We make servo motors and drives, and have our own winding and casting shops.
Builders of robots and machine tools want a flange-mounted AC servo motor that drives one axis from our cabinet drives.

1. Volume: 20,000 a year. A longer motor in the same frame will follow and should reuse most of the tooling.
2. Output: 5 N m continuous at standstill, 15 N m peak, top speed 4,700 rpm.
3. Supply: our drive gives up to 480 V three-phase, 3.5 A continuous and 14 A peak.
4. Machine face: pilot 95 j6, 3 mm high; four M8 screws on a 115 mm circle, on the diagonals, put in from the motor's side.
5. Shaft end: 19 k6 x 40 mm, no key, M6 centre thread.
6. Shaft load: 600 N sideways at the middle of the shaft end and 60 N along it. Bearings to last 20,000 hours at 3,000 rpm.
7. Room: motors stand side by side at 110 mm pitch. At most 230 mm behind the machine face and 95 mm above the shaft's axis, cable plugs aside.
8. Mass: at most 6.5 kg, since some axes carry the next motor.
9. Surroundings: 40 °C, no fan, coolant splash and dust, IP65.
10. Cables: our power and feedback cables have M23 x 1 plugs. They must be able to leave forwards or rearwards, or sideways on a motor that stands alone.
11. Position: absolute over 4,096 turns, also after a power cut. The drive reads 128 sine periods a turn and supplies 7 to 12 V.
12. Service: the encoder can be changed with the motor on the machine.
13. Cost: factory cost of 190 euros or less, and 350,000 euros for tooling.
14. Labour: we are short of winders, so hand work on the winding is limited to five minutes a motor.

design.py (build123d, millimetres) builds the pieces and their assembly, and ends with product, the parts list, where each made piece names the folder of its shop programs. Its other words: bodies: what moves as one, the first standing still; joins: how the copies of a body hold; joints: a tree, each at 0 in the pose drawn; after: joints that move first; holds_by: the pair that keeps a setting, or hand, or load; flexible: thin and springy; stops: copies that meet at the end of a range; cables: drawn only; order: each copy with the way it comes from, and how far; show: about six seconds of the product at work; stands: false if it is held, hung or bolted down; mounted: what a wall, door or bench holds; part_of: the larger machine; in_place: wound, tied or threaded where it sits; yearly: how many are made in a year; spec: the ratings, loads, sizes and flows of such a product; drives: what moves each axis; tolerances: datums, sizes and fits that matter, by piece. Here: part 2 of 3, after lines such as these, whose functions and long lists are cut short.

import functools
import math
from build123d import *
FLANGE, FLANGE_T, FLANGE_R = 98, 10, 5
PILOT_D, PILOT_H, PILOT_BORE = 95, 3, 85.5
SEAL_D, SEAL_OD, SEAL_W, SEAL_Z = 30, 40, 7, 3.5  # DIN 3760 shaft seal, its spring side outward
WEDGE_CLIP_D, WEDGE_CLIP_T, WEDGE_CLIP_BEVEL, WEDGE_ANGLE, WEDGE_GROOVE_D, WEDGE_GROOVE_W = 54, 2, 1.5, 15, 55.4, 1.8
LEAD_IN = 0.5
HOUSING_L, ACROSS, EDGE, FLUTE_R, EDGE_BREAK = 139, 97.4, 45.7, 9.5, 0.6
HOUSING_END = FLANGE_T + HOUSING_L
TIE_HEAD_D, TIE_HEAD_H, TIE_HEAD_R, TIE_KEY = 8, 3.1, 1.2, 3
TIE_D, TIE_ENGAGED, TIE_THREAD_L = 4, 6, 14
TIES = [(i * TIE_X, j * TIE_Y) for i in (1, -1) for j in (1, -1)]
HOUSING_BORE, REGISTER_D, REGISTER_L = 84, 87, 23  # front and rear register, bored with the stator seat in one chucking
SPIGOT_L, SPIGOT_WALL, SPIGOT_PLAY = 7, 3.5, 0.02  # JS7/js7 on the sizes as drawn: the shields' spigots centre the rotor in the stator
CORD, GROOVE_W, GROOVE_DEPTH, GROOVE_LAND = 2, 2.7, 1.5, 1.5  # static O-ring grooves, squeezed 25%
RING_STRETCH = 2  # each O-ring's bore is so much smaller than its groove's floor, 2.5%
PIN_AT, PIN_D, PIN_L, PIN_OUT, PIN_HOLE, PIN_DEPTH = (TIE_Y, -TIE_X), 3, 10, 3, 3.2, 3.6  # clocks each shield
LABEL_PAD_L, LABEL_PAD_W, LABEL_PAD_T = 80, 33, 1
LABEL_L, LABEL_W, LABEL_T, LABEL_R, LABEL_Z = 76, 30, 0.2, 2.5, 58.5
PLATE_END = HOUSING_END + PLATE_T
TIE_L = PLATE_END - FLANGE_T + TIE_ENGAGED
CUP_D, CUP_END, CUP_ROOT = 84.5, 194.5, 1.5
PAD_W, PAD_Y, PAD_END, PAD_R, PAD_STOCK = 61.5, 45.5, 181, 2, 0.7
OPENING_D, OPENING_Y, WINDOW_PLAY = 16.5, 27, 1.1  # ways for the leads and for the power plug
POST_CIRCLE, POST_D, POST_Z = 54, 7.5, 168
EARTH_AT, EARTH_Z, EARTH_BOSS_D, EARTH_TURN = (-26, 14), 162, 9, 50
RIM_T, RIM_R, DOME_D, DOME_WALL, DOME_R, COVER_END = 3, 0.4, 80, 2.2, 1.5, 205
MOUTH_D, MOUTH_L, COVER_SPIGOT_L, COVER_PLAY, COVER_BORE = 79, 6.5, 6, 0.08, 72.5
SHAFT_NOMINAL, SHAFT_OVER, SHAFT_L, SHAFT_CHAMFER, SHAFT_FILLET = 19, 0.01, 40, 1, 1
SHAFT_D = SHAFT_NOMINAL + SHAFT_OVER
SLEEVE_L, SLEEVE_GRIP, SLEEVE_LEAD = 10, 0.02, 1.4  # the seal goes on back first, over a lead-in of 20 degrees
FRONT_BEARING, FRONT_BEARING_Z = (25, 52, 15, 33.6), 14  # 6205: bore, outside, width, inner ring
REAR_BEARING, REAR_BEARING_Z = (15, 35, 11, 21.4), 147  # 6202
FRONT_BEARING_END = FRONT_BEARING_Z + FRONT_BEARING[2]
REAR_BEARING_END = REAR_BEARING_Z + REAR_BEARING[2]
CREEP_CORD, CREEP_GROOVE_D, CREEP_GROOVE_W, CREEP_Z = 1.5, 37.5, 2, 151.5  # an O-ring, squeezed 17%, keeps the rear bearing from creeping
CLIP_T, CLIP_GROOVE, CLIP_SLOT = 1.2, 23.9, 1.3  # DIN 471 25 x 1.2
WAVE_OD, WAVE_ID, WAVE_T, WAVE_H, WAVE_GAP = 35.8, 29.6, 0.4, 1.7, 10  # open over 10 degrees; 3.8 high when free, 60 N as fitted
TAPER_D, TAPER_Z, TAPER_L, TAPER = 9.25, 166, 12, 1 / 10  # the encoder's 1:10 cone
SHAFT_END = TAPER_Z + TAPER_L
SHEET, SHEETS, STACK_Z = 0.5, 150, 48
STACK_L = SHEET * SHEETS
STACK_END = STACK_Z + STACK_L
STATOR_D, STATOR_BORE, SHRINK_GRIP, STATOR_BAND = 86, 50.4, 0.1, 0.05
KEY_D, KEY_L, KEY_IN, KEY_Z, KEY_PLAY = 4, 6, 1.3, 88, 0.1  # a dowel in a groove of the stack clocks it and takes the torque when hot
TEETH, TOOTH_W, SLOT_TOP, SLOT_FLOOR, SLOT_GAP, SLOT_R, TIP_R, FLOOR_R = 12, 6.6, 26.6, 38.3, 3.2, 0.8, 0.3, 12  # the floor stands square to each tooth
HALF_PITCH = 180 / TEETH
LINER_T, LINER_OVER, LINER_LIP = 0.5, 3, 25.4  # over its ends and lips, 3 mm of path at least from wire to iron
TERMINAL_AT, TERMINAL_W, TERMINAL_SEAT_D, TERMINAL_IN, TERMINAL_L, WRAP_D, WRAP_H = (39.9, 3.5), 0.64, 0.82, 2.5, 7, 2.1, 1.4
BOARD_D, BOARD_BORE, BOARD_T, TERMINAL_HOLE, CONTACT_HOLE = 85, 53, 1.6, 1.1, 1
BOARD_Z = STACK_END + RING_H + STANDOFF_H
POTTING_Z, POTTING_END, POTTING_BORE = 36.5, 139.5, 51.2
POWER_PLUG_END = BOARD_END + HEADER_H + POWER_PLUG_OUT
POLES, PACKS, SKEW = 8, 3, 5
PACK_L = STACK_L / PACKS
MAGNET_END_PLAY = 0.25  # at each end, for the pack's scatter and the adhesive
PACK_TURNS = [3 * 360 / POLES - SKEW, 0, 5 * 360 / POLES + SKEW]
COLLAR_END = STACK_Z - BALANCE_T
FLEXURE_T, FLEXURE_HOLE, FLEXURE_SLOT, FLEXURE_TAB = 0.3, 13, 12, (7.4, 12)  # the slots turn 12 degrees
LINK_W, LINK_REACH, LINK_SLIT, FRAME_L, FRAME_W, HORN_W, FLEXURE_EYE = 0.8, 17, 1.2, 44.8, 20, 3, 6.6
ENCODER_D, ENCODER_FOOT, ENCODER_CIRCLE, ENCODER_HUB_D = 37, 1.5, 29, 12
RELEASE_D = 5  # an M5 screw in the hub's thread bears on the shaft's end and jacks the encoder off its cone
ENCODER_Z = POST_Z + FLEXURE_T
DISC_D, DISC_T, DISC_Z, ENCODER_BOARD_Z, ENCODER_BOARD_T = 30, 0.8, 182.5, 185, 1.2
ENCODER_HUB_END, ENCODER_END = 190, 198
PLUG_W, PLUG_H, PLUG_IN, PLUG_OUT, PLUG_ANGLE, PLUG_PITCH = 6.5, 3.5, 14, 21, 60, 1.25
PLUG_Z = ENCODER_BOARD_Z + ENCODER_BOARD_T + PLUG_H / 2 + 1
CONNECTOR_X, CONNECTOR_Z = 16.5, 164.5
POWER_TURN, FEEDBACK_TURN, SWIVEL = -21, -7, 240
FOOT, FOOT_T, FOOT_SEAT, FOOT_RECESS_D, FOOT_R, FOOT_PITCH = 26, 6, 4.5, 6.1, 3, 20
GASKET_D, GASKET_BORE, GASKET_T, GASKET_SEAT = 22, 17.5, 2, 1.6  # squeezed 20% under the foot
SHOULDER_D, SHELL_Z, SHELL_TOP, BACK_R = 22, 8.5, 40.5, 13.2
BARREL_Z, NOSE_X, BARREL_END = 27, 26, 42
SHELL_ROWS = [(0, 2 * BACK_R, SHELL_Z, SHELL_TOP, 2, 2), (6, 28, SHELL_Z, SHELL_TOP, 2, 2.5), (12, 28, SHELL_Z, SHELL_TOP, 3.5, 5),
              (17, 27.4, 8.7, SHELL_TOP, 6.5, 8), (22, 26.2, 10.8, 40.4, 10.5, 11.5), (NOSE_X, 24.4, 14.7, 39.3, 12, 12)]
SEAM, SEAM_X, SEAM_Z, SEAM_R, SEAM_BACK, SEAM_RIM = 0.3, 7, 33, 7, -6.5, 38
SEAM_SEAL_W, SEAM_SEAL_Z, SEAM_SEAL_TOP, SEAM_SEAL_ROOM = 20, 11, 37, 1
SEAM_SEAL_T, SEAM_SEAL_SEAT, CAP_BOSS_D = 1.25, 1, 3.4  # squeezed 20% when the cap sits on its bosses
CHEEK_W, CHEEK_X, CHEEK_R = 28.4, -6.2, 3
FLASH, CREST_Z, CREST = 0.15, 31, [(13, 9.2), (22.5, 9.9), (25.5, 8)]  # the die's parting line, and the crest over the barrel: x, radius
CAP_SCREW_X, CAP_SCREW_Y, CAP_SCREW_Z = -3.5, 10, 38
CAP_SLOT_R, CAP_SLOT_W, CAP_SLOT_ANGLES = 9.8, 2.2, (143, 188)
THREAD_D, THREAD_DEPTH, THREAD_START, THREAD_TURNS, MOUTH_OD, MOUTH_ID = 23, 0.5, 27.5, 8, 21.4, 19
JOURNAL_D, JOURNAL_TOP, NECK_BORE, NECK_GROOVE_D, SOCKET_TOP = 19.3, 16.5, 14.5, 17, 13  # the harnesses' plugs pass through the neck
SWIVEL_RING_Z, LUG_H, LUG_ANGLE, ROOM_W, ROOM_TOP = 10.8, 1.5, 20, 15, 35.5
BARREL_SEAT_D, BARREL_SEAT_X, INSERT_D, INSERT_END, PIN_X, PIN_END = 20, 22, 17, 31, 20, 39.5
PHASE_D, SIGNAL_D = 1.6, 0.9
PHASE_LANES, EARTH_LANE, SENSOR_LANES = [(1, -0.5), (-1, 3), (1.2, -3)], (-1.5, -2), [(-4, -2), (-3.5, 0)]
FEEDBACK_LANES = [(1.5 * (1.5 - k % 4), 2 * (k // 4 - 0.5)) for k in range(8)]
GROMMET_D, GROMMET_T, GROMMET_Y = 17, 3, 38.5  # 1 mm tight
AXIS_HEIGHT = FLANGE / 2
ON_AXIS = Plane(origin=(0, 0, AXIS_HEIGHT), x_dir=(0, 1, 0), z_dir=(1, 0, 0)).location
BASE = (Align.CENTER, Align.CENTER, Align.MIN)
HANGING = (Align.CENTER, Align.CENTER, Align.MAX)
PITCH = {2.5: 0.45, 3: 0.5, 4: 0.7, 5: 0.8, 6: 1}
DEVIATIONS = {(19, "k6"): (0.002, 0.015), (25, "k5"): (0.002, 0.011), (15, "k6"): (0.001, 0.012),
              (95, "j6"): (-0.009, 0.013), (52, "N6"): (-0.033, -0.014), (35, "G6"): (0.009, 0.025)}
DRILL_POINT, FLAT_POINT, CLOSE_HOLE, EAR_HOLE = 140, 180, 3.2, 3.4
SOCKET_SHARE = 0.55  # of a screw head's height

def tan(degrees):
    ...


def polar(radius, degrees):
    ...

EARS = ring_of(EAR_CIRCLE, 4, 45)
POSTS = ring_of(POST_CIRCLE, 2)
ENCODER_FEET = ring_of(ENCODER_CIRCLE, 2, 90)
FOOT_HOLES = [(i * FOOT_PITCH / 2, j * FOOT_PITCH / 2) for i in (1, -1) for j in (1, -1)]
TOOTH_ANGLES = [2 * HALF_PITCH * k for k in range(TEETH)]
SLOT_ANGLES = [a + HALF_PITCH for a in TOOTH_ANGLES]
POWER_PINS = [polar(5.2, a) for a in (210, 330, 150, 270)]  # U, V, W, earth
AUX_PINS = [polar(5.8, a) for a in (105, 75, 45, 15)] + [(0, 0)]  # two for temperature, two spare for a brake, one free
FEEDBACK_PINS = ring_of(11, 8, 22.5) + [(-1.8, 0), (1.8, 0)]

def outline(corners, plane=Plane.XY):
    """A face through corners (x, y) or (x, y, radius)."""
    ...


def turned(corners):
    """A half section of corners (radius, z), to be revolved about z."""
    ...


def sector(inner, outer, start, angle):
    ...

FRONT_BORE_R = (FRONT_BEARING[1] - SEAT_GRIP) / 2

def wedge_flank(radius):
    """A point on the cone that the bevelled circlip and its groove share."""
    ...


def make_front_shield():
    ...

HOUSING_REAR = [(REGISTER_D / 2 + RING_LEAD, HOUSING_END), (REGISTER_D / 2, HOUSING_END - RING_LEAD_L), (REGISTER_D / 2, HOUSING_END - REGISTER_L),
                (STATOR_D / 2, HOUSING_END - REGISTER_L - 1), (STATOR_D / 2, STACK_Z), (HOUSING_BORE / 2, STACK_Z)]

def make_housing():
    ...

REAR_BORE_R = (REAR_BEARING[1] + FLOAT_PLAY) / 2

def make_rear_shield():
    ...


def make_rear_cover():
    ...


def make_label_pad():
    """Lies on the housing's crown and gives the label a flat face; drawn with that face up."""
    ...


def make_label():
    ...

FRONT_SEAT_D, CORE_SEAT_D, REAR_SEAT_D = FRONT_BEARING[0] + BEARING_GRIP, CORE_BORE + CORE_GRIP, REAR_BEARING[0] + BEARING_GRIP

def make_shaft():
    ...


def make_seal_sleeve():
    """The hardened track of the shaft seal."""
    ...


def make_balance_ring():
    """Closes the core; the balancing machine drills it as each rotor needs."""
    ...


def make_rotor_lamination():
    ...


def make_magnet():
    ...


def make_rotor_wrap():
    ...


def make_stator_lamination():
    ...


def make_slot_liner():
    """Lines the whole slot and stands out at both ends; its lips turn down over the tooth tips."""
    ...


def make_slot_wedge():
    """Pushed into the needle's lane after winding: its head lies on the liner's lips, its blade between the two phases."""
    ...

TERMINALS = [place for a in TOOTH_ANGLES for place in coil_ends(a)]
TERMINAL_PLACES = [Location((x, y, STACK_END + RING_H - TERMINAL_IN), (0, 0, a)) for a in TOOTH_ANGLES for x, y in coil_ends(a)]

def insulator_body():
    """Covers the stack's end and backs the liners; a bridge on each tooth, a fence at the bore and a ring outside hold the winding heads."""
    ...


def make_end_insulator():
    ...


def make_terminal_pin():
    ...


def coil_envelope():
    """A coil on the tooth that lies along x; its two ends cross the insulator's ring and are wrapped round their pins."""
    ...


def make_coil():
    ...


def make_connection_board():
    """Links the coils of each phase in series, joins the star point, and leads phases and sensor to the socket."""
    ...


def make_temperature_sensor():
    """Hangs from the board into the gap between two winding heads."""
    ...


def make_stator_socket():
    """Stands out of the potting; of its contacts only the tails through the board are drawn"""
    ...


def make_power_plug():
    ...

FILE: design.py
def make_potting():
    """One fill of epoxy: it buries both winding heads and the board, and closes the slots between them."""
    bore = POTTING_BORE / 2  # the resin between the turns in the slots is left out
    with BuildPart() as potting:
        revolve(turned([(bore, POTTING_Z), (HOUSING_BORE / 2, POTTING_Z), (HOUSING_BORE / 2, STACK_Z), (bore, STACK_Z)]), Axis.Z)
        revolve(turned([(bore, STACK_END), (bore, POTTING_END), (REGISTER_D / 2, POTTING_END), *HOUSING_REAR[2:4], (STATOR_D / 2, STACK_END)]), Axis.Z)
        with BuildSketch(Plane.XY.offset(STACK_Z)):
            with PolarLocations(bore + 0.1, TEETH, HALF_PITCH):
                Rectangle(1, SLOT_GAP - 3 * LINER_T, align=(Align.MIN, Align.CENTER))
        extrude(amount=STACK_L)
        with Locations(Location((0, 0, STACK_Z), (180, 0, 0)), Location((0, 0, STACK_END))):
            add(insulator_body(), mode=Mode.SUBTRACT)
        with Locations([Location((0, 0, STACK_Z), (0, 0, a)) for a in TOOTH_ANGLES]):
            add(coil_envelope(), mode=Mode.SUBTRACT)
        with Locations([Location((0, 0, STACK_Z - LINER_OVER), (0, 0, a)) for a in SLOT_ANGLES]):
            add(make_slot_liner(), mode=Mode.SUBTRACT)
            add(make_slot_wedge(), mode=Mode.SUBTRACT)
        with BuildSketch(Plane.XY.offset(BOARD_Z)):
            Circle(BOARD_D / 2)
            Circle(BOARD_BORE / 2, mode=Mode.SUBTRACT)
        extrude(amount=BOARD_T, mode=Mode.SUBTRACT)
        with Locations(TERMINAL_PLACES):
            Box(TERMINAL_W, TERMINAL_W, TERMINAL_L, align=BASE, mode=Mode.SUBTRACT)
        add([make_temperature_sensor(), make_stator_socket()], mode=Mode.SUBTRACT)
    return potting.part


# ---------------------------------------------------------------- encoder

def make_encoder_flexure():
    """A rigid frame between two pairs of thin links: those to the posts give along x, those to the encoder along y, all give along the shaft.
    Torque only pulls and pushes on them."""
    side = FRAME_L / 2 + LINK_SLIT
    with BuildPart() as flexure:
        with BuildSketch() as flat:
            Rectangle(2 * (side + LINK_W), 2 * (LINK_REACH + HORN_W))
            with PolarLocations(FRAME_W / 2, 2, 90):
                Rectangle(LINK_REACH, 2 * LINK_REACH, align=(Align.MIN, Align.CENTER), mode=Mode.SUBTRACT)
            with Locations(ENCODER_FEET):
                Rectangle(2 * LINK_REACH, LINK_W)
                Circle(FLEXURE_EYE / 2)
            with PolarLocations(side, 2):
                Rectangle(*FLEXURE_TAB, align=(Align.MIN, Align.CENTER))
                Rectangle(LINK_SLIT, 2 * LINK_REACH, align=(Align.MAX, Align.CENTER), mode=Mode.SUBTRACT)
            fillet([v for v in flat.vertices() if min(abs(v.X), abs(v.Y)) > 1 and abs(abs(v.Y) - ENCODER_CIRCLE / 2) > 0.01], 0.5)
            Circle(FLEXURE_HOLE / 2, mode=Mode.SUBTRACT)
            with Locations(ENCODER_FEET):
                Circle(CLOSE_HOLE / 2, mode=Mode.SUBTRACT)
            for angle in (0, 180):
                SlotArc(Edge.make_circle(POST_CIRCLE / 2, start_angle=angle - FLEXURE_SLOT / 2, end_angle=angle + FLEXURE_SLOT / 2), CLOSE_HOLE, mode=Mode.SUBTRACT)
        extrude(amount=FLEXURE_T)
    return flexure.part


def make_encoder_body():
    r, hub, face = ENCODER_D / 2, ENCODER_HUB_D / 2 + 0.03, ENCODER_Z + ENCODER_FOOT
    with BuildPart() as body:
        revolve(turned([(hub, face), (r - 0.5, face), (r, face + 0.5), (r, ENCODER_BOARD_Z), (r - 2.5, ENCODER_BOARD_Z), (r - 2.5, DISC_Z - 1.5), (hub, DISC_Z - 1.5)]), Axis.Z)
        with Locations([(x, y, ENCODER_Z) for x, y in ENCODER_FEET]):
            Cylinder(3.2, ENCODER_FOOT, align=BASE)
            Cylinder(1.5, 8, align=BASE, mode=Mode.SUBTRACT)
    return body.part


def make_encoder_hub():
    r, start, floor = ENCODER_HUB_D / 2, ENCODER_Z + 0.2, SHAFT_END + 1
    cone = lambda z: (TAPER_D - TAPER * (z - TAPER_Z)) / 2
    with BuildPart() as hub:
        revolve(turned([(cone(start) + 0.3, start), (r, start), (r, DISC_Z - 1.45), (r + 3, DISC_Z - 1.45), (r + 3, DISC_Z), (r, DISC_Z), (r, ENCODER_HUB_END),
                        (RELEASE_D / 2, ENCODER_HUB_END), (RELEASE_D / 2, floor), (cone(floor), floor), (cone(start + 0.4), start + 0.4)]), Axis.Z)
    return hub.part


def make_code_disc():
    with BuildPart() as disc:
        with BuildSketch(Plane.XY.offset(DISC_Z)):
            Circle(DISC_D / 2)
            Circle(ENCODER_HUB_D / 2, mode=Mode.SUBTRACT)
        extrude(amount=DISC_T)
    return disc.part


def plug_section(grip=0):
    """Keyed by one cut corner; the socket is narrower by its grip."""
    w, h = (PLUG_W - grip) / 2, PLUG_H / 2
    return outline([(-w, PLUG_Z - h), (w, PLUG_Z - h), (w, PLUG_Z + h - 0.7), (w - 0.7, PLUG_Z + h), (-w, PLUG_Z + h)], Plane.YZ.offset(PLUG_IN))


def make_encoder_board():
    top = ENCODER_BOARD_Z + ENCODER_BOARD_T
    with BuildPart() as board:
        with BuildSketch(Plane.XY.offset(ENCODER_BOARD_Z)):
            Circle(ENCODER_D / 2 - 1.2)
            Circle(ENCODER_HUB_D / 2 + 1, mode=Mode.SUBTRACT)
        extrude(amount=ENCODER_BOARD_T)
        with Locations((-DISC_D / 2 + 3, 0, ENCODER_BOARD_Z)):
            Box(4, 5, 1.2, align=HANGING)  # the sensor chip over the disc's tracks
        with Locations([(*polar(12, a), top) for a in (90, 180, 270)]):
            Box(6, 6, 1.5, align=BASE)  # interface, memory and turn counter
        with Locations((PLUG_IN + 1, 0, top)):
            Box(6, PLUG_W + 2, PLUG_H + 2, align=BASE)  # the socket
        extrude(plug_section(grip=0.04), amount=PLUG_OUT - PLUG_IN, dir=(1, 0, 0), mode=Mode.SUBTRACT)
    return board.part


def make_encoder_cap():
    r = ENCODER_D / 2
    with BuildPart() as cap:
        revolve(turned([(r, ENCODER_BOARD_Z), (r, ENCODER_END, 1.5), (4.5, ENCODER_END), (4.5, ENCODER_END - 1.2), (r - 1.2, ENCODER_END - 1.2), (r - 1.2, ENCODER_BOARD_Z)]), Axis.Z)
        with Locations((r, 0, ENCODER_BOARD_Z)):
            Box(8, PLUG_W + 2.4, ENCODER_BOARD_T + PLUG_H + 2.2, align=BASE, mode=Mode.SUBTRACT)
    return cap.part


def make_encoder_plug():
    with BuildPart() as plug:
        extrude(plug_section(), amount=PLUG_OUT - PLUG_IN, dir=(1, 0, 0))
    return plug.part


# ---------------------------------------------------------------- connectors

def make_connector_gasket():
    with BuildPart() as gasket:
        with BuildSketch():
            Circle(GASKET_D / 2)
            Circle(GASKET_BORE / 2, mode=Mode.SUBTRACT)
        extrude(amount=GASKET_T)
    return gasket.part


def make_connector_foot():
    r, g, bore = JOURNAL_D / 2, NECK_GROOVE_D / 2, NECK_BORE / 2
    with BuildPart() as foot:
        with BuildSketch():
            RectangleRounded(FOOT, FOOT, FOOT_R)
        extrude(amount=FOOT_T)
        fillet(foot.edges().group_by(Axis.Z)[-1], 0.5)
        revolve(turned([(0, FOOT_T), (SHOULDER_D / 2, FOOT_T), (SHOULDER_D / 2, SHELL_Z), (r, SHELL_Z), (r, SWIVEL_RING_Z - 1), (g, SWIVEL_RING_Z - 1), (g, SWIVEL_RING_Z + 1),
                        (r, SWIVEL_RING_Z + 1), (r, SOCKET_TOP), (g, SOCKET_TOP), (g, SOCKET_TOP + 2), (r, SOCKET_TOP + 2), (r, JOURNAL_TOP - LEAD_IN),
                        (r - LEAD_IN, JOURNAL_TOP), (0, JOURNAL_TOP)]), Axis.Z)
        Hole(bore)
        Cylinder(GASKET_D / 2 + 0.5, GASKET_SEAT, align=BASE, mode=Mode.SUBTRACT)
        extrude(Plane.XY.offset(JOURNAL_TOP) * sector(bore + 0.3, r - LEAD_IN - 0.1, -LUG_ANGLE / 2, LUG_ANGLE), amount=LUG_H, dir=(0, 0, 1))  # ends the swivel
        with Locations([(x, y, FOOT_T) for x, y in FOOT_HOLES]):
            CounterBoreHole(CLOSE_HOLE / 2, FOOT_RECESS_D / 2, FOOT_T - FOOT_SEAT, FOOT_T)
    return foot.part


def shell_section(x, width, low, high, upper, lower):
    return outline([(-width / 2, low, lower), (width / 2, low, lower), (width / 2, high, upper), (-width / 2, high, upper)], Plane.YZ.offset(x))


@functools.cache
def connector_shell():
    """Round at the back, flowing into the barrel at the nose; elbow and cap are cut from it."""
    with BuildPart() as shell:
        loft([shell_section(*row) for row in SHELL_ROWS])
        revolve(outline([(0, SHELL_Z), (BACK_R, SHELL_Z, SHELL_ROWS[0][5]), (BACK_R, SHELL_TOP, SHELL_ROWS[0][4]), (0, SHELL_TOP)], Plane.YZ), Axis.Z, 180)
    return shell.part


@functools.cache
def shell_room():
    with BuildPart() as room:
        Cylinder(JOURNAL_D / 2 + 0.05, JOURNAL_TOP + LUG_H + 0.3, align=BASE)
        with Locations((-ROOM_W / 2, 0, SOCKET_TOP + 2)):
            Box(BARREL_SEAT_X + 1, ROOM_W, ROOM_TOP - SOCKET_TOP - 2, align=(Align.MIN, Align.CENTER, Align.MIN))
        for start, d in ((SEAM_X + 2, INSERT_D), (BARREL_SEAT_X, BARREL_SEAT_D)):
            with BuildSketch(Plane.YZ.offset(start)):
                with Locations((0, BARREL_Z)):
                    Circle(d / 2)
            extrude(amount=NOSE_X)
    return room.part


def elbow_cheeks():
    """They stand out of the round back, under the cap's screws."""
    with BuildPart() as cheeks:
        with BuildSketch(Plane.XY.offset(SHELL_Z)):
            with Locations((CHEEK_X, 0)):
                RectangleRounded(SEAM_X - CHEEK_X + 2 * CHEEK_R, CHEEK_W, CHEEK_R, align=(Align.MIN, Align.CENTER))
        extrude(amount=SEAM_Z - SHELL_Z)
        fillet(cheeks.edges().group_by(Axis.Z)[0], CHEEK_R - 0.5)
    return cheeks.part


def cap_relief():
    """The parting line along both sides, and the crest that runs out over the barrel."""
    side = [(x, width / 2 + FLASH) for x, width, *_ in SHELL_ROWS]
    with BuildPart() as relief:
        with BuildSketch(Plane.XY.offset(BARREL_Z)):
            with BuildLine():
                Spline(side)
                Spline([(x, -y) for x, y in side])
                for x, y in (side[0], side[-1]):
                    Line((x, y), (x, -y))
            make_face()
        extrude(amount=FLASH, both=True)
        revolve(outline([(CREST[0][0], 0), *CREST, (CREST[-1][0], 0)], Plane.XY.offset(CREST_Z)), Axis((0, 0, CREST_Z), (1, 0, 0)))
    return relief.part


def elbow_zone(gap):
    """The elbow's side of the split line, and its socket round the foot's neck."""
    with BuildPart() as zone:
        extrude(outline([(-20, 0), (SEAM_X + gap, 0), (SEAM_X + gap, SEAM_Z + gap, SEAM_R), (SEAM_BACK + gap, SEAM_Z + gap), (SEAM_BACK + gap, SEAM_RIM + gap),
                         (-20, SEAM_RIM + gap)], Plane.XZ), amount=20, both=True)
        Cylinder(SHOULDER_D / 2 + 0.3 + gap, SOCKET_TOP, align=BASE)
        with Locations((0, 0, SOCKET_TOP)):
            Box(20, ROOM_W, 3, align=(Align.MIN, Align.CENTER, Align.MIN), mode=Mode.SUBTRACT)
    return zone.part


CAP_SCREWS = [(CAP_SCREW_X, side * CAP_SCREW_Y) for side in (1, -1)]


def make_connector_elbow():
    stop = 360 - SWIVEL - LUG_ANGLE
    with BuildPart() as elbow:
        add([connector_shell(), elbow_cheeks()])
        add(shell_room(), mode=Mode.SUBTRACT)
        add(elbow_zone(0), mode=Mode.INTERSECT)
        extrude(Plane.XY.offset(JOURNAL_TOP + 0.1) * sector(NECK_BORE / 2 + 0.3, JOURNAL_D / 2 + 1, 180 - stop / 2, stop), amount=LUG_H + 0.5, dir=(0, 0, 1))
        with Locations([(x, y, SEAM_Z) for x, y in CAP_SCREWS]):
            Cylinder(CAP_BOSS_D / 2, SEAM, align=BASE)
            Cylinder(2.5 / 2, 16, mode=Mode.SUBTRACT)
    return elbow.part


@functools.cache
def make_connector_seal():
    """Lies in the cap behind the split line and runs all round the leads' room, inside the screws."""
    with BuildPart() as seal:
        with Locations((0, 0, SEAM_SEAL_Z)):
            Box(2 * BACK_R, SEAM_SEAL_W, SEAM_SEAL_TOP - SEAM_SEAL_Z, align=BASE)
        add(elbow_zone(SEAM_SEAL_SEAT), mode=Mode.INTERSECT)
        add([elbow_zone(SEAM_SEAL_SEAT - SEAM_SEAL_T), shell_room()], mode=Mode.SUBTRACT)
        with Locations([(x, y, SEAM_Z) for x, y in CAP_SCREWS]):
            Hole(CAP_BOSS_D / 2)
    return seal.part


def make_connector_cap():
    with BuildPart() as cap:
        add([connector_shell(), cap_relief()])
        add(shell_room(), mode=Mode.SUBTRACT)
        add(elbow_zone(SEAM), mode=Mode.SUBTRACT)
        for drop in (0, SEAM_SEAL_ROOM):  # the seal's seat, with room under it to bulge
            with Locations((0, 0, -drop)):
                add(make_connector_seal(), mode=Mode.SUBTRACT)
        with BuildSketch(Plane.XY.offset(SOCKET_TOP + 0.1)):  # a tongue in the neck's groove keeps the shell on
            with Locations((SEAM_X, 0)):
                Rectangle(7, ROOM_W - 0.4)
            Circle(NECK_GROOVE_D / 2 + 0.1, mode=Mode.SUBTRACT)
        extrude(amount=1.8)
        with BuildSketch(Plane.XY.offset(CAP_SCREW_Z)):
            with Locations([(x, 1.3 * y) for x, y in CAP_SCREWS]):
                SlotCenterToCenter(0.6 * CAP_SCREW_Y, 5.8, rotation=90)
        extrude(amount=5, mode=Mode.SUBTRACT)
        with Locations(CAP_SCREWS):
            Hole(2.7 / 2)
        for start in CAP_SLOT_ANGLES:
            extrude(Plane.XY.offset(SHELL_TOP - 1.5) * sector(CAP_SLOT_R - CAP_SLOT_W / 2, CAP_SLOT_R + CAP_SLOT_W / 2, start, 29), amount=2, dir=(0, 0, 1), mode=Mode.SUBTRACT)
    return cap.part

def make_connector_barrel():
    """Along z, with the M23 x 1 thread for the cable plug's nut, two flats and a key notch."""
    crest, root, end = THREAD_D / 2, THREAD_D / 2 - THREAD_DEPTH, THREAD_START + THREAD_TURNS  # the thread as rings
    rings = [(r, THREAD_START + k + along) for k in range(THREAD_TURNS) for r, along in ((crest, 0), (root, 0.5))]
    with BuildPart() as barrel:
        revolve(turned([*rings, (crest, end), (MOUTH_OD / 2, end + 0.5), (MOUTH_OD / 2, BARREL_END - 0.4), (MOUTH_OD / 2 - 0.4, BARREL_END), (MOUTH_ID / 2, BARREL_END),
                        (MOUTH_ID / 2, INSERT_END), (INSERT_D / 2, INSERT_END), (INSERT_D / 2, BARREL_SEAT_X), (BARREL_SEAT_D / 2, BARREL_SEAT_X),
                        (BARREL_SEAT_D / 2, NOSE_X), (root, NOSE_X), (root, NOSE_X + 0.5), (crest, NOSE_X + 0.5)]), Axis.Z)
        with Locations([(side * (crest + 0.5), 0, THREAD_START) for side in (1, -1)]):
            Box(2.2, 2.5, THREAD_TURNS + 1, align=BASE, mode=Mode.SUBTRACT)
        with Locations((0, MOUTH_OD / 2, BARREL_END)):
            Box(1.5, 4, 2, mode=Mode.SUBTRACT)
    return barrel.part


def pierced_disc(diameter, start, end, *patterns):
    with BuildPart() as disc:
        with BuildSketch(Plane.XY.offset(start)):
            Circle(diameter / 2)
            for places, d in patterns:
                with Locations(places):
                    Circle(d / 2, mode=Mode.SUBTRACT)
        extrude(amount=end - start)
    return disc.part


def make_power_insert():
    return pierced_disc(INSERT_D, BARREL_SEAT_X, INSERT_END, (POWER_PINS, 2), (AUX_PINS, 1))


def make_feedback_insert():
    return pierced_disc(INSERT_D, BARREL_SEAT_X, INSERT_END, (FEEDBACK_PINS, 1))


def grommet(*patterns):
    """patterns: (lanes, the leads' diameter); a lane lies across and along the motor."""
    return pierced_disc(GROMMET_D, 0, GROMMET_T, *(([(z, x) for x, z in lanes], d) for lanes, d in patterns))


def make_power_grommet():
    return grommet(([*PHASE_LANES, EARTH_LANE], PHASE_D), (SENSOR_LANES, SIGNAL_D))


def make_feedback_grommet():
    return grommet((FEEDBACK_LANES, SIGNAL_D))


def contact_pin(d):
    with BuildPart() as pin:
        revolve(turned([(0, PIN_X), (d / 2 + 0.3, PIN_X), (d / 2 + 0.3, BARREL_SEAT_X), (d / 2, BARREL_SEAT_X), (d / 2, PIN_END, 0.4 * d), (0, PIN_END)]), Axis.Z)
    return pin.part


def make_power_pin():
    return contact_pin(2)


def make_signal_pin():
    return contact_pin(1)


# ---------------------------------------------------------------- standard parts

def socket_screw(d, length, head_d, head_h, key, edge):
    with BuildPart() as screw:
        revolve(turned([(0, -length), (0.38 * d, -length), (d / 2, 0.12 * d - length), (d / 2, 0), (head_d / 2, 0), (head_d / 2, head_h, edge), (0, head_h)]), Axis.Z)
        with BuildSketch(Plane.XY.offset(head_h)):
            RegularPolygon(key / 2, 6, major_radius=False)
        extrude(amount=-SOCKET_SHARE * head_h, mode=Mode.SUBTRACT)
    return screw.part


def cap_screw(d, length):
    """ISO 4762."""
    head_d, key = {3: (5.5, 2.5), 4: (7, 3)}[d]
    return socket_screw(d, length, head_d, d, key, 0.12 * d)


def make_tie_screw():
    """A pan head on a shank beyond the standard's lengths; class 10.9, tightened to 2 kN."""
    return socket_screw(TIE_D, TIE_L, TIE_HEAD_D, TIE_HEAD_H, TIE_KEY, TIE_HEAD_R)


def button_screw(d, length):
    """ISO 7380."""
    head_d, head_h, key = {2.5: (4.7, 1.4, 1.5), 3: (5.7, 1.65, 2), 4: (7.6, 2.2, 2.5)}[d]
    return socket_screw(d, length, head_d, head_h, key, 0.8 * head_h)


def pan_screw(d, length):
    """ISO 14583, with the head of ISO 7045."""
    head_d, head_h, key = {2.5: (5, 2.1, 2), 3: (5.6, 2.4, 2.3)}[d]
    return socket_screw(d, length, head_d, head_h, key, 0.55 * head_h)


def raceway(radius, width):
    return [(radius, width / 2 - 1.5), (radius - 0.6, width / 2 - 0.9), (radius - 0.6, width / 2 + 0.9), (radius, width / 2 + 1.5)]


def inner_ring(bore, outside, width, shoulder):
    with BuildPart() as ring:
        revolve(turned([(bore / 2, 0, 0.6), (shoulder / 2, 0), *raceway(shoulder / 2, width), (shoulder / 2, width), (bore / 2, width, 0.6)]), Axis.Z)
    return ring.part


def outer_ring(bore, outside, width, shoulder):
    """With the balls and seals, which stand back from its faces."""
    r, lip, seal = outside / 2, shoulder / 2 + 0.02, (outside - shoulder + bore) / 2
    with BuildPart() as ring:
        revolve(turned([(lip, 0.3), (seal, 0.3), (seal, 0), (r, 0, 0.6), (r, width, 0.6), (seal, width), (seal, width - 0.3), (lip, width - 0.3), *raceway(lip, width)[::-1]]), Axis.Z)
    return ring.part


def o_ring(bore, cord):
    with BuildPart() as ring:
        Torus((bore + cord) / 2, cord / 2)
    return ring.part


def stretched_ring(floor):
    """An O-ring as it lies in its groove: stretched, and thinner for it."""
    return o_ring(floor, CORD * math.sqrt((floor - RING_STRETCH + CORD) / (floor + CORD)))


def make_shaft_seal():
    """Its back lies at z = 0."""
    r, h, w = SEAL_D / 2, (SEAL_OD - SEAL_D) / 2, SEAL_W
    case = [(0.9, 0), (1, 0.1), (1, 0.9), (0.93, 1), (0.76, 1), (0.72, 0.95), (0.72, 0.28)]
    lip = [(0.4, 0.28), (0.35, 0.42), (0.45, 0.56), (0.5, 0.88), (0.42, 0.95), (0.3, 0.95), (0, 0.72), (0.22, 0.28), (0.24, 0)]
    with BuildPart() as seal:
        revolve(turned([(r + a * h, b * w) for a, b in case + lip]), Axis.Z)
    return seal.part


def make_circlip():
    inner, lug, back, gap, wide = CLIP_GROOVE / 2, 4.4, 3, 4.2, 4
    across = (gap + wide) / 2
    with BuildPart() as ring:
        with BuildSketch():
            with Locations((0, 0.2 * back)):
                Circle(inner + 0.8 * back)
            with Locations((-across, -0.6 * inner), (across, -0.6 * inner)):
                Rectangle(wide, inner + lug, align=(Align.CENTER, Align.MAX))
            Circle(inner + lug, mode=Mode.INTERSECT)
            Circle(inner, mode=Mode.SUBTRACT)
            Rectangle(gap, inner + 2 * lug, align=(Align.CENTER, Align.MAX), mode=Mode.SUBTRACT)
            down = math.sqrt((inner + lug - 2) ** 2 - across**2)
            with Locations((-across, -down), (across, -down)):
                Circle(1, mode=Mode.SUBTRACT)
        extrude(amount=CLIP_T)
    return ring.part


def make_wedge_circlip():
    outer, lug, back, gap, hole = WEDGE_CLIP_D / 2, 6.7, 4.7, 8, 2.5
    across, reach = gap / 2 + hole, outer - lug + hole
    with BuildPart() as ring:
        with BuildSketch(Plane.XY.offset(FRONT_BEARING_END)):
            Circle(outer + 1)
            with Locations((0, -0.2 * back)):
                Circle(outer - 0.8 * back, mode=Mode.SUBTRACT)
            Rectangle(gap + 4 * hole, outer, align=(Align.CENTER, Align.MAX))
            Circle(outer - lug, mode=Mode.SUBTRACT)
            Circle(outer, mode=Mode.INTERSECT)
            Rectangle(gap, outer + 1, align=(Align.CENTER, Align.MAX), mode=Mode.SUBTRACT)
            with Locations([(side * across, -math.sqrt(reach**2 - across**2)) for side in (-1, 1)]):
                Circle(hole / 2, mode=Mode.SUBTRACT)
        extrude(amount=WEDGE_CLIP_T)
        inner, edge = wedge_flank(outer - 2 * WEDGE_CLIP_BEVEL), wedge_flank(outer + 1)
        revolve(turned([inner, edge, (edge[0], inner[1])]), Axis.Z, mode=Mode.SUBTRACT)
    return ring.part


def make_wave_washer():
    wave = (WAVE_H - WAVE_T) / 2
    rims = [Edge.make_spline([(*polar(d / 2, a), wave + wave * math.cos(math.radians(3 * a))) for a in range(WAVE_GAP // 2, 361 - WAVE_GAP // 2, 5)]) for d in (WAVE_ID, WAVE_OD)]
    with BuildPart() as washer:
        extrude(Face.make_surface_from_curves(*rims), amount=WAVE_T, dir=(0, 0, 1))
    return washer.part


def make_stator_dowel():
    with BuildPart() as dowel:
        Cylinder(KEY_D / 2, KEY_L, align=BASE)
        chamfer(dowel.edges().filter_by(GeomType.CIRCLE), 0.3)
    return dowel.part


def make_spring_pin():
    with BuildPart() as pin:
        Cylinder(PIN_D / 2, PIN_L, align=HANGING)
        chamfer(pin.edges().filter_by(GeomType.CIRCLE), 0.6, 0.3)
        Hole(PIN_D / 2 - 0.6)
        with Locations((0, -PIN_D / 2)):
            Box(0.36, PIN_D, PIN_L, align=HANGING, mode=Mode.SUBTRACT)
    return pin.part


LUG_T, LUG_BARREL, LUG_L, LOCK_WASHER_T = 0.75, 3.3, 11, 0.9


def make_lock_washer():
    """DIN 127 B M4, pressed flat."""
    with BuildPart() as washer:
        with BuildSketch():
            Circle(7.6 / 2)
            Circle(4.1 / 2, mode=Mode.SUBTRACT)
            Rectangle(0.5, 4, align=(Align.CENTER, Align.MIN), mode=Mode.SUBTRACT)
        extrude(amount=LOCK_WASHER_T)
    return washer.part


def make_earth_lug():
    with BuildPart() as lug:
        with BuildSketch():
            Circle(4)
            Rectangle(6.8, 2.8, align=(Align.MIN, Align.CENTER))
            Circle(4.3 / 2, mode=Mode.SUBTRACT)
        extrude(amount=LUG_T)
        with BuildSketch(Plane.YZ.offset(LUG_L)):
            with Locations((0, LUG_BARREL / 2)):
                Circle(LUG_BARREL / 2)
                Circle(LUG_BARREL / 2 - LUG_T, mode=Mode.SUBTRACT)
        extrude(amount=-4.8)
    return lug.part


# ---------------------------------------------------------------- places

def at(z=0, x=0, y=0, turn=0, flip=False):
    """A place in the motor's frame; flipped, the piece's z points forward."""
    return ON_AXIS * Location((x, y, z), (0, 0, turn)) * Location((0, 0, 0), (180 * flip, 0, 0))


def on_pad(side, turn=0):
    """Under the foot of the power (-1) or feedback (1) connector."""
    return Location((CONNECTOR_Z, side * CONNECTOR_X, AXIS_HEIGHT + PAD_Y), (0, 0, turn))


SHELLS = [on_pad(-1, POWER_TURN), on_pad(1, FEEDBACK_TURN)]
BARRELS = [shell * Plane(origin=(0, 0, BARREL_Z), x_dir=(0, 1, 0), z_dir=(1, 0, 0)).location for shell in SHELLS]
ON_SIDE = Plane(origin=(0, -ACROSS / 2, AXIS_HEIGHT), x_dir=(1, 0, 0), z_dir=(0, -1, 0)).location
GROOVE_MIDDLE = GROOVE_LAND + GROOVE_W / 2
MAGNETS = [(STACK_Z + PACK_L * k + MAGNET_END_PLAY, turn + 360 / POLES * pole) for k, turn in enumerate(PACK_TURNS) for pole in range(POLES)]
EARTH_LUG = at(EARTH_Z, *EARTH_AT, turn=EARTH_TURN)

if __name__ == "__main__":
    stator_sheet, rotor_sheet, coil, magnet, balance_ring = make_stator_lamination(), make_rotor_lamination(), make_coil(), make_magnet(), make_balance_ring()
    gasket, foot, elbow, cap, barrel = make_connector_gasket(), make_connector_foot(), make_connector_elbow(), make_connector_cap(), make_connector_barrel()
    power_pin, signal_pin, spring_pin = make_power_pin(), make_signal_pin(), make_spring_pin()
    insulator, terminal_pin = make_end_insulator(), make_terminal_pin()
    swivel_ring = o_ring(NECK_GROOVE_D, 1.5)
    tie_screw, cover_screw, flexure_screw = make_tie_screw(), cap_screw(3, 10), button_screw(3, 6)
    foot_screw, shell_screw = pan_screw(3, 10), pan_screw(2.5, 10)
    assembly = Compound(children=[
        at() * make_front_shield(),  # Front shield-1
        at() * make_housing(),  # Housing-1
        at() * make_rear_shield(),  # Rear shield-1
        at() * make_rear_cover(),  # Rear cover-1
        ON_SIDE * Location((LABEL_Z, 0, 0)) * make_label_pad(),  # Label pad-1
        ON_SIDE * Location((LABEL_Z, 0, LABEL_PAD_T)) * make_label(),  # Rating label-1
        *[at(PLATE_END, x, y) * tie_screw for x, y in TIES],  # Tie screw
        *[at(CUP_END + RIM_T, x, y) * cover_screw for x, y in EARS],  # Cover screw
        *[at(z, *PIN_AT) * spring_pin for z in (FLANGE_T + PIN_L - PIN_OUT, HOUSING_END + PIN_OUT)],  # Spring pin
        at(FLANGE_T + GROOVE_MIDDLE) * stretched_ring(HOUSING_BORE - 2 * GROOVE_DEPTH),  # Front O-ring-1
        at(HOUSING_END - GROOVE_MIDDLE) * stretched_ring(REGISTER_D - 2 * GROOVE_DEPTH),  # Rear O-ring-1
        at(CUP_END - GROOVE_MIDDLE) * stretched_ring(MOUTH_D - 2 * GROOVE_DEPTH),  # Cover O-ring-1
        at(SEAL_Z + SEAL_W, flip=True) * make_shaft_seal(),  # Shaft seal-1
        *[at(STACK_Z + SHEET * k) * stator_sheet for k in range(SHEETS)],  # Stator lamination
        ON_SIDE * Location((KEY_Z, 0, (STATOR_D - ACROSS) / 2 - KEY_IN)) * make_stator_dowel(),  # Stator dowel-1
        *[at(STACK_Z - LINER_OVER, turn=a) * make_slot_liner() for a in SLOT_ANGLES],  # Slot liner
        *[at(STACK_Z - LINER_OVER, turn=a) * make_slot_wedge() for a in SLOT_ANGLES],  # Slot wedge
        *[place * insulator for place in (at(STACK_Z, flip=True), at(STACK_END))],  # End insulator
        *[at() * place * terminal_pin for place in TERMINAL_PLACES],  # Terminal pin
        *[at(STACK_Z, turn=a) * coil for a in TOOTH_ANGLES],  # Coil
        at(BOARD_Z) * make_connection_board(),  # Connection board-1
        at() * make_temperature_sensor(),  # Temperature sensor-1
        at() * make_stator_socket(),  # Stator socket-1
        at() * make_power_plug(),  # Power plug-1
        at() * make_potting(),  # Potting-1
        at() * make_shaft(),  # Shaft-1
        *[at(STACK_Z + SHEET * k, turn=PACK_TURNS[k * PACKS // SHEETS]) * rotor_sheet for k in range(SHEETS)],  # Rotor lamination
        *[at(z, turn=a) * magnet for z, a in MAGNETS],  # Magnet
        at(STACK_Z) * make_rotor_wrap(),  # Rotor wrap-1
        *[at(z) * balance_ring for z in (COLLAR_END, STACK_END)],  # Balance ring
        at(FRONT_BEARING_Z) * inner_ring(*FRONT_BEARING),  # Front bearing inner ring-1
        at(FRONT_BEARING_Z) * outer_ring(*FRONT_BEARING),  # Front bearing outer ring-1
        at(REAR_BEARING_Z) * inner_ring(*REAR_BEARING),  # Rear bearing inner ring-1
        at(REAR_BEARING_Z) * outer_ring(*REAR_BEARING),  # Rear bearing outer ring-1
        at(FRONT_BEARING_Z - CLIP_T) * make_circlip(),  # Circlip-1
        at(FRONT_BEARING_Z - CLIP_T - SLEEVE_L) * make_seal_sleeve(),  # Seal sleeve-1
        at() * make_wedge_circlip(),  # Bore circlip-1
        at(CREEP_Z) * o_ring(CREEP_GROOVE_D - 2 * CREEP_CORD, CREEP_CORD),  # Bearing O-ring-1
        at(REAR_BEARING_END) * make_wave_washer(),  # Wave washer-1
        EARTH_LUG * make_earth_lug(),  # Earth lug-1
        at(EARTH_Z + LUG_T, *EARTH_AT) * make_lock_washer(),  # Lock washer-1
        at(EARTH_Z + LUG_T + LOCK_WASHER_T, *EARTH_AT) * button_screw(4, 8),  # Earth screw-1
        at(POST_Z) * make_encoder_flexure(),  # Encoder flexure-1
        *[at(POST_Z, x, y, flip=True) * flexure_screw for x, y in ENCODER_FEET],  # Flexure screw
        *[at(ENCODER_Z, x, y) * flexure_screw for x, y in POSTS],  # Flexure screw
        at() * make_encoder_body(),  # Encoder body-1
        at() * make_encoder_hub(),  # Encoder hub-1
        at() * make_code_disc(),  # Encoder code disc-1
        at(turn=PLUG_ANGLE) * make_encoder_board(),  # Encoder electronics-1
        at(turn=PLUG_ANGLE) * make_encoder_cap(),  # Encoder cap-1
        at(turn=PLUG_ANGLE) * make_encoder_plug(),  # Encoder plug-1
        at(ENCODER_HUB_END) * cap_screw(4, 20),  # Encoder screw-1
        on_pad(-1) * Location((0, 0, GROMMET_Y - PAD_Y)) * make_power_grommet(),  # Power grommet-1
        on_pad(1) * Location((0, 0, GROMMET_Y - PAD_Y)) * make_feedback_grommet(),  # Feedback grommet-1
        *[on_pad(side) * gasket for side in (-1, 1)],  # Connector gasket
        *[on_pad(side, 90 * side) * foot for side in (-1, 1)],  # Connector foot
        *[on_pad(side) * Location((x, y, FOOT_SEAT)) * foot_screw for side in (-1, 1) for x, y in FOOT_HOLES],  # Foot screw
        *[on_pad(side) * Location((0, 0, SWIVEL_RING_Z)) * swivel_ring for side in (-1, 1)],  # Swivel O-ring
        *[shell * elbow for shell in SHELLS],  # Connector elbow
        *[shell * cap for shell in SHELLS],  # Connector cap
        *[shell * make_connector_seal() for shell in SHELLS],  # Connector seal
        *[shell * Location((x, y, CAP_SCREW_Z)) * shell_screw for shell in SHELLS for x, y in CAP_SCREWS],  # Cap screw
        *[place * barrel for place in BARRELS],  # Connector barrel
        BARRELS[0] * make_power_insert(),  # Power insert-1
        BARRELS[1] * make_feedback_insert(),  # Feedback insert-1
        *[BARRELS[0] * Location(p) * power_pin for p in POWER_PINS],  # Power pin
        *[place * Location(p) * signal_pin for place, pins in zip(BARRELS, (AUX_PINS, FEEDBACK_PINS)) for p in pins],  # Signal pin
    ])


# ---------------------------------------------------------------- wiring

def point(place, x=0, y=0, z=0):
    return (place * Location((x, y, z))).position


def lead(d, colour, shell, corners):
    """A wire along straight runs, bent at each corner to 3.3 diameters; above the connector's neck it turns with the shell."""
    corners = corners[::-1]  # from the connector, which is the supply
    ways = [(b - a).normalized() for a, b in zip(corners, corners[1:])]
    stations = [(corners[0], ways[0])]
    for corner, before, after in zip(corners[1:], ways, ways[1:]):
        run = 3.3 * d * tan(before.get_angle(after) / 2)
        stations += [(corner - before * run, before), (corner + after * run, after)]
    stations.append((corners[-1], ways[-1]))
    neck = point(SHELLS[0], z=SHELL_Z).Z
    return {"d": d, "finish": f"{colour} plastic", "through": [[shell if p.Z > neck else "frame", list(p), list(way)] for p, way in stations]}


def up_to_pin(connector, lane, pin):
    """From the neck of a connector to the crimp end of a pin."""
    end = point(BARRELS[connector], *pin, PIN_X)
    return [lane, Vector(lane.X, lane.Y, end.Z), point(BARRELS[connector], *pin, PIN_X - 5), end]


def power_lead(d, colour, contact, loop, lane, pin):
    """From the power plug to the rear, across and forward again, which is the slack for plugging it, then up through the grommet."""
    (u, y), x = contact, lane[0] - CONNECTOR_X
    slack = [point(ON_AXIS, *place) for place in ((u, y, POWER_PLUG_END), (u, y, loop), (x, y, loop))]
    return lead(d, colour, "power connector", [*slack, *up_to_pin(0, point(ON_AXIS, x, y, CONNECTOR_Z + lane[1]), pin)])


def earth_lead(colour):
    lug = [point(EARTH_LUG, along, 0, LUG_BARREL / 2) for along in (LUG_L - 3, LUG_L + 2)]
    return lead(PHASE_D, colour, "power connector", [*lug, *up_to_pin(0, point(ON_AXIS, EARTH_LANE[0] - CONNECTOR_X, GROMMET_Y - 8, CONNECTOR_Z + EARTH_LANE[1]), POWER_PINS[3])])


def feedback_lead(k, colour):
    across, row = (k % 4 - 1.5) * PLUG_PITCH, (k // 4 - 0.5) * PLUG_PITCH
    plug = at(PLUG_Z + row, turn=PLUG_ANGLE)
    lane = point(ON_AXIS, CONNECTOR_X + FEEDBACK_LANES[k][0], OPENING_Y - 2 + across / 2 + row, CONNECTOR_Z + FEEDBACK_LANES[k][1])
    return lead(SIGNAL_D, colour, "feedback connector", [point(plug, PLUG_OUT, across), point(plug, PLUG_OUT + 6 + row, across), *up_to_pin(1, lane, FEEDBACK_PINS[(0, 1, 2, 3, 6, 5, 7, 4)[k]])])


def copies(name, count, first=1):
    return [f"{name}-{k}" for k in range(first, first + count)]


def step(names, way, travel):
    return {"put": [names] if isinstance(names, str) else names, "from": list(way), "travel": travel}


def stack(name, sheets):
    """Piled on a mandrel, pressed and baked."""
    return {"group": name, "steps": [{"put": sheets[:1]}, *[step(sheet, REAR, 5) for sheet in sheets[1:]]]}


REAR, FRONT, ABOVE, SIDE = (1, 0, 0), (-1, 0, 0), (0, 0, 1), (0, -1, 0)
BLACK = "#17181a paint"
ENCODER = "optical multiturn absolute encoder 37 mm, 128 sine periods, 4096 turns, 7-12 V 60 mA, 1:10 taper with M5 release thread"
RECEPTACLE = "M23 x 1 angled rotatable receptacle with flange, 630 V 15 A, IP67"
STATOR_PLUG = "keyed wire-to-board connector with friction lock, 2 x 4 poles, 3 mm pitch, 600 V 13 A"
POWER_SHELL = ["Connector cap-1", "Connector seal-1", "Connector barrel-1", "Power insert-1", *copies("Power pin", len(POWER_PINS)), *copies("Signal pin", len(AUX_PINS))]
FEEDBACK_SHELL = ["Connector cap-2", "Connector seal-2", "Connector barrel-2", "Feedback insert-1", *copies("Signal pin", len(FEEDBACK_PINS), len(AUX_PINS) + 1)]
ENCODER_PARTS = ["Encoder body-1", "Encoder hub-1", "Encoder code disc-1", "Encoder electronics-1", "Encoder cap-1"]
STATOR_SHEETS, ROTOR_SHEETS, MAGNET_COPIES = copies("Stator lamination", SHEETS), copies("Rotor lamination", SHEETS), copies("Magnet", len(MAGNETS))
ROTOR_PACKS = [ROTOR_SHEETS[k * SHEETS // PACKS:(k + 1) * SHEETS // PACKS] for k in range(PACKS)]
COILS, LINERS, WEDGES, TERMINAL_PINS = copies("Coil", TEETH), copies("Slot liner", TEETH), copies("Slot wedge", TEETH), copies("Terminal pin", len(TERMINALS))
SWIVEL_AXES = [list(shell.position) for shell in SHELLS]


def female(d, start, end):
    return {"male": False, "d": d, "pitch": PITCH[d], "from": list(start), "to": list(end)}


def sized(d, z, size):
    """The tolerance of a diameter on the motor's axis, about its size as drawn."""
    return {"at": [0, 0, z], "d": d, "size": size}


def fitted(d, z, nominal, fit):
    """The same, to the limits of a fit on its nominal size."""
    return sized(d, z, [round(nominal + deviation - d, 3) for deviation in DEVIATIONS[nominal, fit]])


product = {
    "name": "Synchronous servo motor, 98 mm flange, 5 N m",
    "yearly": 20000,
    "pieces": {
        "Front shield": {"folder": "front_shield", "material": "aluminium A380", "finish": "#3d3d3b paint"},
        "Housing": {"folder": "housing", "material": "aluminium 6063-T6", "finish": BLACK},
        "Rear shield": {"folder": "rear_shield", "material": "aluminium A380", "finish": BLACK},
        "Rear cover": {"folder": "rear_cover", "material": "aluminium A380", "finish": BLACK},
        "Label pad": {"folder": "label_pad", "material": "PA6-GF30", "finish": "#17181a plastic"},
        "Rating label": {"folder": "rating_label", "material": "PET", "finish": "#c9c9c2 plastic"},
        "Tie screw": {"folder": "tie_screw", "material": "bolt steel 23MnB4", "finish": "blackened steel",
                      "threads": [{"male": True, "d": TIE_D, "pitch": PITCH[TIE_D], "from": [0, 0, -TIE_L], "to": [0, 0, TIE_THREAD_L - TIE_L]}]},
        "Shaft": {"folder": "shaft", "material": "steel C45", "finish": "bright steel"},
        "Seal sleeve": {"folder": "seal_sleeve", "material": "bearing steel 100Cr6", "finish": "bright steel"},
        "Balance ring": {"folder": "balance_ring", "material": "brass C360", "finish": "brass"},
        "Rotor lamination": {"folder": "rotor_lamination", "material": "electrical steel M400-50A", "finish": "steel"},
        "Stator lamination": {"folder": "stator_lamination", "material": "electrical steel M400-50A", "finish": "steel"},
        "Slot liner": {"folder": "slot_liner", "material": "PPSU", "finish": "#efe6cf plastic"},
        "Slot wedge": {"folder": "slot_wedge", "material": "PPSU", "finish": "#d9b36a plastic"},
        "End insulator": {"folder": "end_insulator", "material": "PPS-GF40", "finish": "#e6e0cc plastic"},
        "Connection board": {"folder": "connection_board", "material": "FR4", "finish": "green plastic"},
        "Encoder flexure": {"folder": "encoder_flexure", "material": "stainless spring steel 301", "finish": "stainless steel"},
        "Connector gasket": {"folder": "connector_gasket", "material": "rubber FKM", "finish": "black rubber"},
        "Coil": {"bought": "enamelled copper wire 0.6 mm, class 200, 70 turns, 0.82 ohm", "material": "copper", "finish": "copper", "grams": 34},
        "Terminal pin": {"bought": "square coil former pin 0.64 x 7, pointed, tinned", "material": "phosphor bronze", "finish": "tin", "grams": 0.03},
        "Stator socket": {"bought": f"{STATOR_PLUG}, upright header", "material": "PPS-GF40", "finish": "black plastic", "grams": 1.6},
        "Power plug": {"bought": f"{STATOR_PLUG}, crimp plug", "material": "PBT-GF30 V0", "finish": "white plastic", "grams": 1.8},
        "Stator dowel": {"bought": "ISO2338 4x6"},
        "Potting": {"bought": "two-part epoxy potting resin, class 155", "material": "epoxy resin", "finish": "clear", "grams": 100},
        "Temperature sensor": {"bought": "silicon temperature sensor KTY84-130 in an insulating sleeve", "material": "polyimide", "finish": "white plastic", "grams": 0.3},
        "Magnet": {"bought": "arc magnet NdFeB N38UH, R24.25 x 14.2 x 3 x 24.5, nickel plated", "material": "neodymium", "finish": "nickel", "grams": 8},
        "Rotor wrap": {"bought": "aramid roving, resin soaked", "material": "aramid", "finish": "#c9a833 plastic", "grams": 4},
        # Both bearings are sealed, with C3 clearance and high-temperature grease; their balls are drawn as part of the outer ring
        "Front bearing inner ring": {"bought": "BEARING 6205"},
        "Front bearing outer ring": {"bought": "BEARING 6205"},
        "Rear bearing inner ring": {"bought": "BEARING 6202"},
        "Rear bearing outer ring": {"bought": "BEARING 6202"},
        "Shaft seal": {"bought": "rotary shaft seal 30 x 40 x 7, type A, FKM", "material": "rubber FKM", "finish": "#1f1b1a rubber", "grams": 8},
        "Circlip": {"bought": "shaft circlip DIN 471 25 x 1.2, groove 23.9 x 1.3", "material": "spring steel", "finish": "blackened spring steel", "grams": 1.8},
        "Bore circlip": {"bought": "bevelled bore circlip 52 x 2, flank 15 degrees, 56.2 across when free", "material": "spring steel", "finish": "blackened spring steel", "grams": 9},
        "Wave washer": {"bought": "gap-type wave spring for bearing 6202, 35.8 x 29.6 x 0.4, 3.8 high when free, 60 N at 1.7", "material": "spring steel", "finish": "bright steel", "grams": 0.9, "flexible": True},
        "Spring pin": {"bought": "slotted spring pin ISO 8752 3 x 10, heavy duty, 6.32 kN", "material": "spring steel", "finish": "oiled spring steel", "grams": 0.3, "flexible": True},
        "Front O-ring": {"bought": "ORING 79x2", "material": "rubber FKM"},
        "Rear O-ring": {"bought": "ORING 82x2", "material": "rubber FKM"},
        "Cover O-ring": {"bought": "ORING 74x2", "material": "rubber FKM"},
        "Bearing O-ring": {"bought": "ORING 34.5x1.5", "material": "rubber FKM"},
        "Swivel O-ring": {"bought": "ORING 17x1.5", "material": "rubber FKM"},
        "Cover screw": {"bought": "ISO4762 M3x10", "finish": BLACK},
        "Encoder screw": {"bought": "ISO4762 M4x20"},
        "Flexure screw": {"bought": "ISO7380 M3x6"},
        "Earth screw": {"bought": "ISO7380 M4x8"},
        # These two have the head of ISO 7045 with a six-lobe socket (ISO 14583), drawn as a hexagon
        "Foot screw": {"bought": "ISO7045 M3x10", "finish": BLACK},
        "Cap screw": {"bought": "ISO7045 M2.5x10", "finish": BLACK},
        "Power grommet": {"bought": "multi-hole grommet 17 x 3, slit, grips 6 leads", "material": "silicone", "finish": "#a8452f rubber", "grams": 0.7},
        "Feedback grommet": {"bought": "multi-hole grommet 17 x 3, slit, grips 8 leads", "material": "silicone", "finish": "#a8452f rubber", "grams": 0.7},
        "Lock washer": {"bought": "spring lock washer M4, DIN 127 B, 4.1 x 7.6 x 0.9", "material": "spring steel", "finish": "zinc steel", "grams": 0.2},
        "Earth lug": {"bought": "bare crimp ring terminal M4, 0.5-1.5 mm2", "material": "copper, tinned", "finish": "tin", "grams": 0.56},
        "Encoder body": {"bought": ENCODER, "material": "aluminium", "finish": "aluminium", "grams": 42,
                         "threads": [female(3, (x, y, ENCODER_Z), (x, y, ENCODER_Z + 8)) for x, y in ENCODER_FEET]},
        "Encoder hub": {"bought": ENCODER, "material": "stainless steel", "finish": "stainless steel", "grams": 15,
                        "threads": [female(RELEASE_D, (0, 0, ENCODER_HUB_END), (0, 0, SHAFT_END + 1))]},
        "Encoder code disc": {"bought": ENCODER, "material": "glass", "finish": "clear", "grams": 1.2},
        "Encoder electronics": {"bought": ENCODER, "material": "FR4", "finish": "green plastic", "grams": 6},
        "Encoder cap": {"bought": ENCODER, "material": "PBT", "finish": "dark grey plastic", "grams": 4},
        "Encoder plug": {"bought": "keyed crimp plug, 2 x 4 poles, 1.25 mm pitch, 1 A", "material": "PA6", "finish": "white plastic", "grams": 0.3},
        "Connector foot": {"bought": RECEPTACLE, "material": "zinc", "finish": BLACK, "grams": 27},
        "Connector elbow": {"bought": RECEPTACLE, "material": "zinc", "finish": BLACK, "grams": 42,
                            "threads": [female(2.5, (x, y, SEAM_Z + SEAM), (x, y, SEAM_Z - 8)) for x, y in CAP_SCREWS]},
        "Connector cap": {"bought": RECEPTACLE, "material": "zinc", "finish": BLACK, "grams": 62},
        "Connector seal": {"bought": RECEPTACLE, "material": "rubber FKM", "finish": "black rubber", "grams": 0.6},
        "Connector barrel": {"bought": RECEPTACLE, "material": "brass", "finish": "nickel", "grams": 19},
        "Power insert": {"bought": RECEPTACLE, "material": "PBT-GF30 V0", "finish": "black plastic", "grams": 3},
        "Feedback insert": {"bought": RECEPTACLE, "material": "PBT-GF30 V0", "finish": "black plastic", "grams": 3},
        "Power pin": {"bought": RECEPTACLE, "material": "brass", "finish": "gold", "grams": 0.55},
        "Signal pin": {"bought": RECEPTACLE, "material": "brass", "finish": "gold", "grams": 0.15},
    },

    "tolerances": {
        "Shaft": {"features": [fitted(SHAFT_D, -SHAFT_L / 2, SHAFT_NOMINAL, "k6"), fitted(FRONT_SEAT_D, FRONT_BEARING_Z + 1, FRONT_BEARING[0], "k5"),
                               fitted(REAR_SEAT_D, REAR_BEARING_Z + 1, REAR_BEARING[0], "k6")]},
        "Front shield": {"features": [fitted(PILOT_D, -PILOT_H / 2, PILOT_D, "j6"), fitted(2 * FRONT_BORE_R, FRONT_BEARING_Z + 1, FRONT_BEARING[1], "N6"),
                                      sized(HOUSING_BORE - SPIGOT_PLAY, FLANGE_T + SPIGOT_L - 1, "js7")]},
        "Rear shield": {"features": [*(fitted(2 * REAR_BORE_R, CREEP_Z + side * CREEP_GROOVE_W, REAR_BEARING[1], "G6") for side in (-1, 1)),
                                     sized(REGISTER_D - SPIGOT_PLAY, HOUSING_END - SPIGOT_L + 1, "js7")]},
        "Housing": {"features": [sized(HOUSING_BORE, FLANGE_T + SPIGOT_L, "JS7"), sized(REGISTER_D, HOUSING_END - SPIGOT_L, "JS7"), sized(STATOR_D, STACK_Z + 1, "H7"),
                                 {"at": [EDGE, 0, FLANGE_T], "place": 0.1}]},
        "Stator lamination": {"features": [sized(STATOR_D + SHRINK_GRIP, SHEET / 2, [-STATOR_BAND, STATOR_BAND])]},
    },
    "bodies": {
        "frame": ["Front shield-1", "Housing-1"],
        "rotor": ["Shaft-1", *ROTOR_SHEETS, *MAGNET_COPIES, "Rotor wrap-1", *copies("Balance ring", 2), "Front bearing inner ring-1", "Rear bearing inner ring-1",
                  "Circlip-1", "Seal sleeve-1", "Encoder hub-1", "Encoder code disc-1", "Encoder screw-1"],
        "power connector": ["Connector elbow-1", *POWER_SHELL, *copies("Cap screw", 2)],
        "feedback connector": ["Connector elbow-2", *FEEDBACK_SHELL, *copies("Cap screw", 2, 3)],
    },
    "joins": [
        # Baking cures the sheets' bonding varnish; the warm housing is shrunk onto the stator's stack
        *[[a, b, "glue"] for sheets in (STATOR_SHEETS, *ROTOR_PACKS) for a, b in zip(sheets, sheets[1:])],
        *[[name, "Housing-1", "press"] for name in (*STATOR_SHEETS, "Stator dowel-1")],
        *[[name, "Shaft-1", "press"] for name in (*ROTOR_SHEETS, *copies("Balance ring", 2), "Front bearing inner ring-1", "Rear bearing inner ring-1", "Seal sleeve-1")],
        *[[name, ROTOR_PACKS[k // POLES][23], "glue"] for k, name in enumerate(MAGNET_COPIES)],
        *[["Rotor wrap-1", name, "glue"] for name in MAGNET_COPIES],
        *[[name, "End insulator-1", "tie"] for name in COILS],  # wound round the tooth and both insulators
        *[[name, "End insulator-2", "press"] for name in TERMINAL_PINS],
        *[[name, COILS[k // 2], "solder"] for k, name in enumerate(TERMINAL_PINS)],
        *[[name, "Connection board-1", "solder"] for name in (*TERMINAL_PINS, "Temperature sensor-1", "Stator socket-1")],
        *[[name, "Potting-1", "glue"] for name in ("Housing-1", *copies("End insulator", 2), *LINERS, *WEDGES, "Connection board-1", "Temperature sensor-1")],
        *[[name, "Housing-1", "press"] for name in copies("Spring pin", 2)],
        # Threadlocker on the flexure's and the encoder's screws
        *[[name, "Encoder body-1" if k < 2 else "Rear shield-1", "glue"] for k, name in enumerate(copies("Flexure screw", 4))],
        ["Encoder screw-1", "Shaft-1", "glue"],
        ["Front bearing outer ring-1", "Front shield-1", "press"],  # with retaining compound, which holds it when the hub is hot
        ["Bore circlip-1", "Front shield-1", "snap"],
        ["Circlip-1", "Shaft-1", "snap"],
        ["Wave washer-1", "Rear shield-1", "snap"],
        ["Power plug-1", "Stator socket-1", "press"],
        ["Shaft seal-1", "Front shield-1", "press"],
        ["Encoder plug-1", "Encoder electronics-1", "press"],
        ["Power grommet-1", "Rear shield-1", "press"],
        ["Feedback grommet-1", "Rear shield-1", "press"],
        ["Label pad-1", "Housing-1", "glue"],
        ["Rating label-1", "Label pad-1", "glue"],
    ],
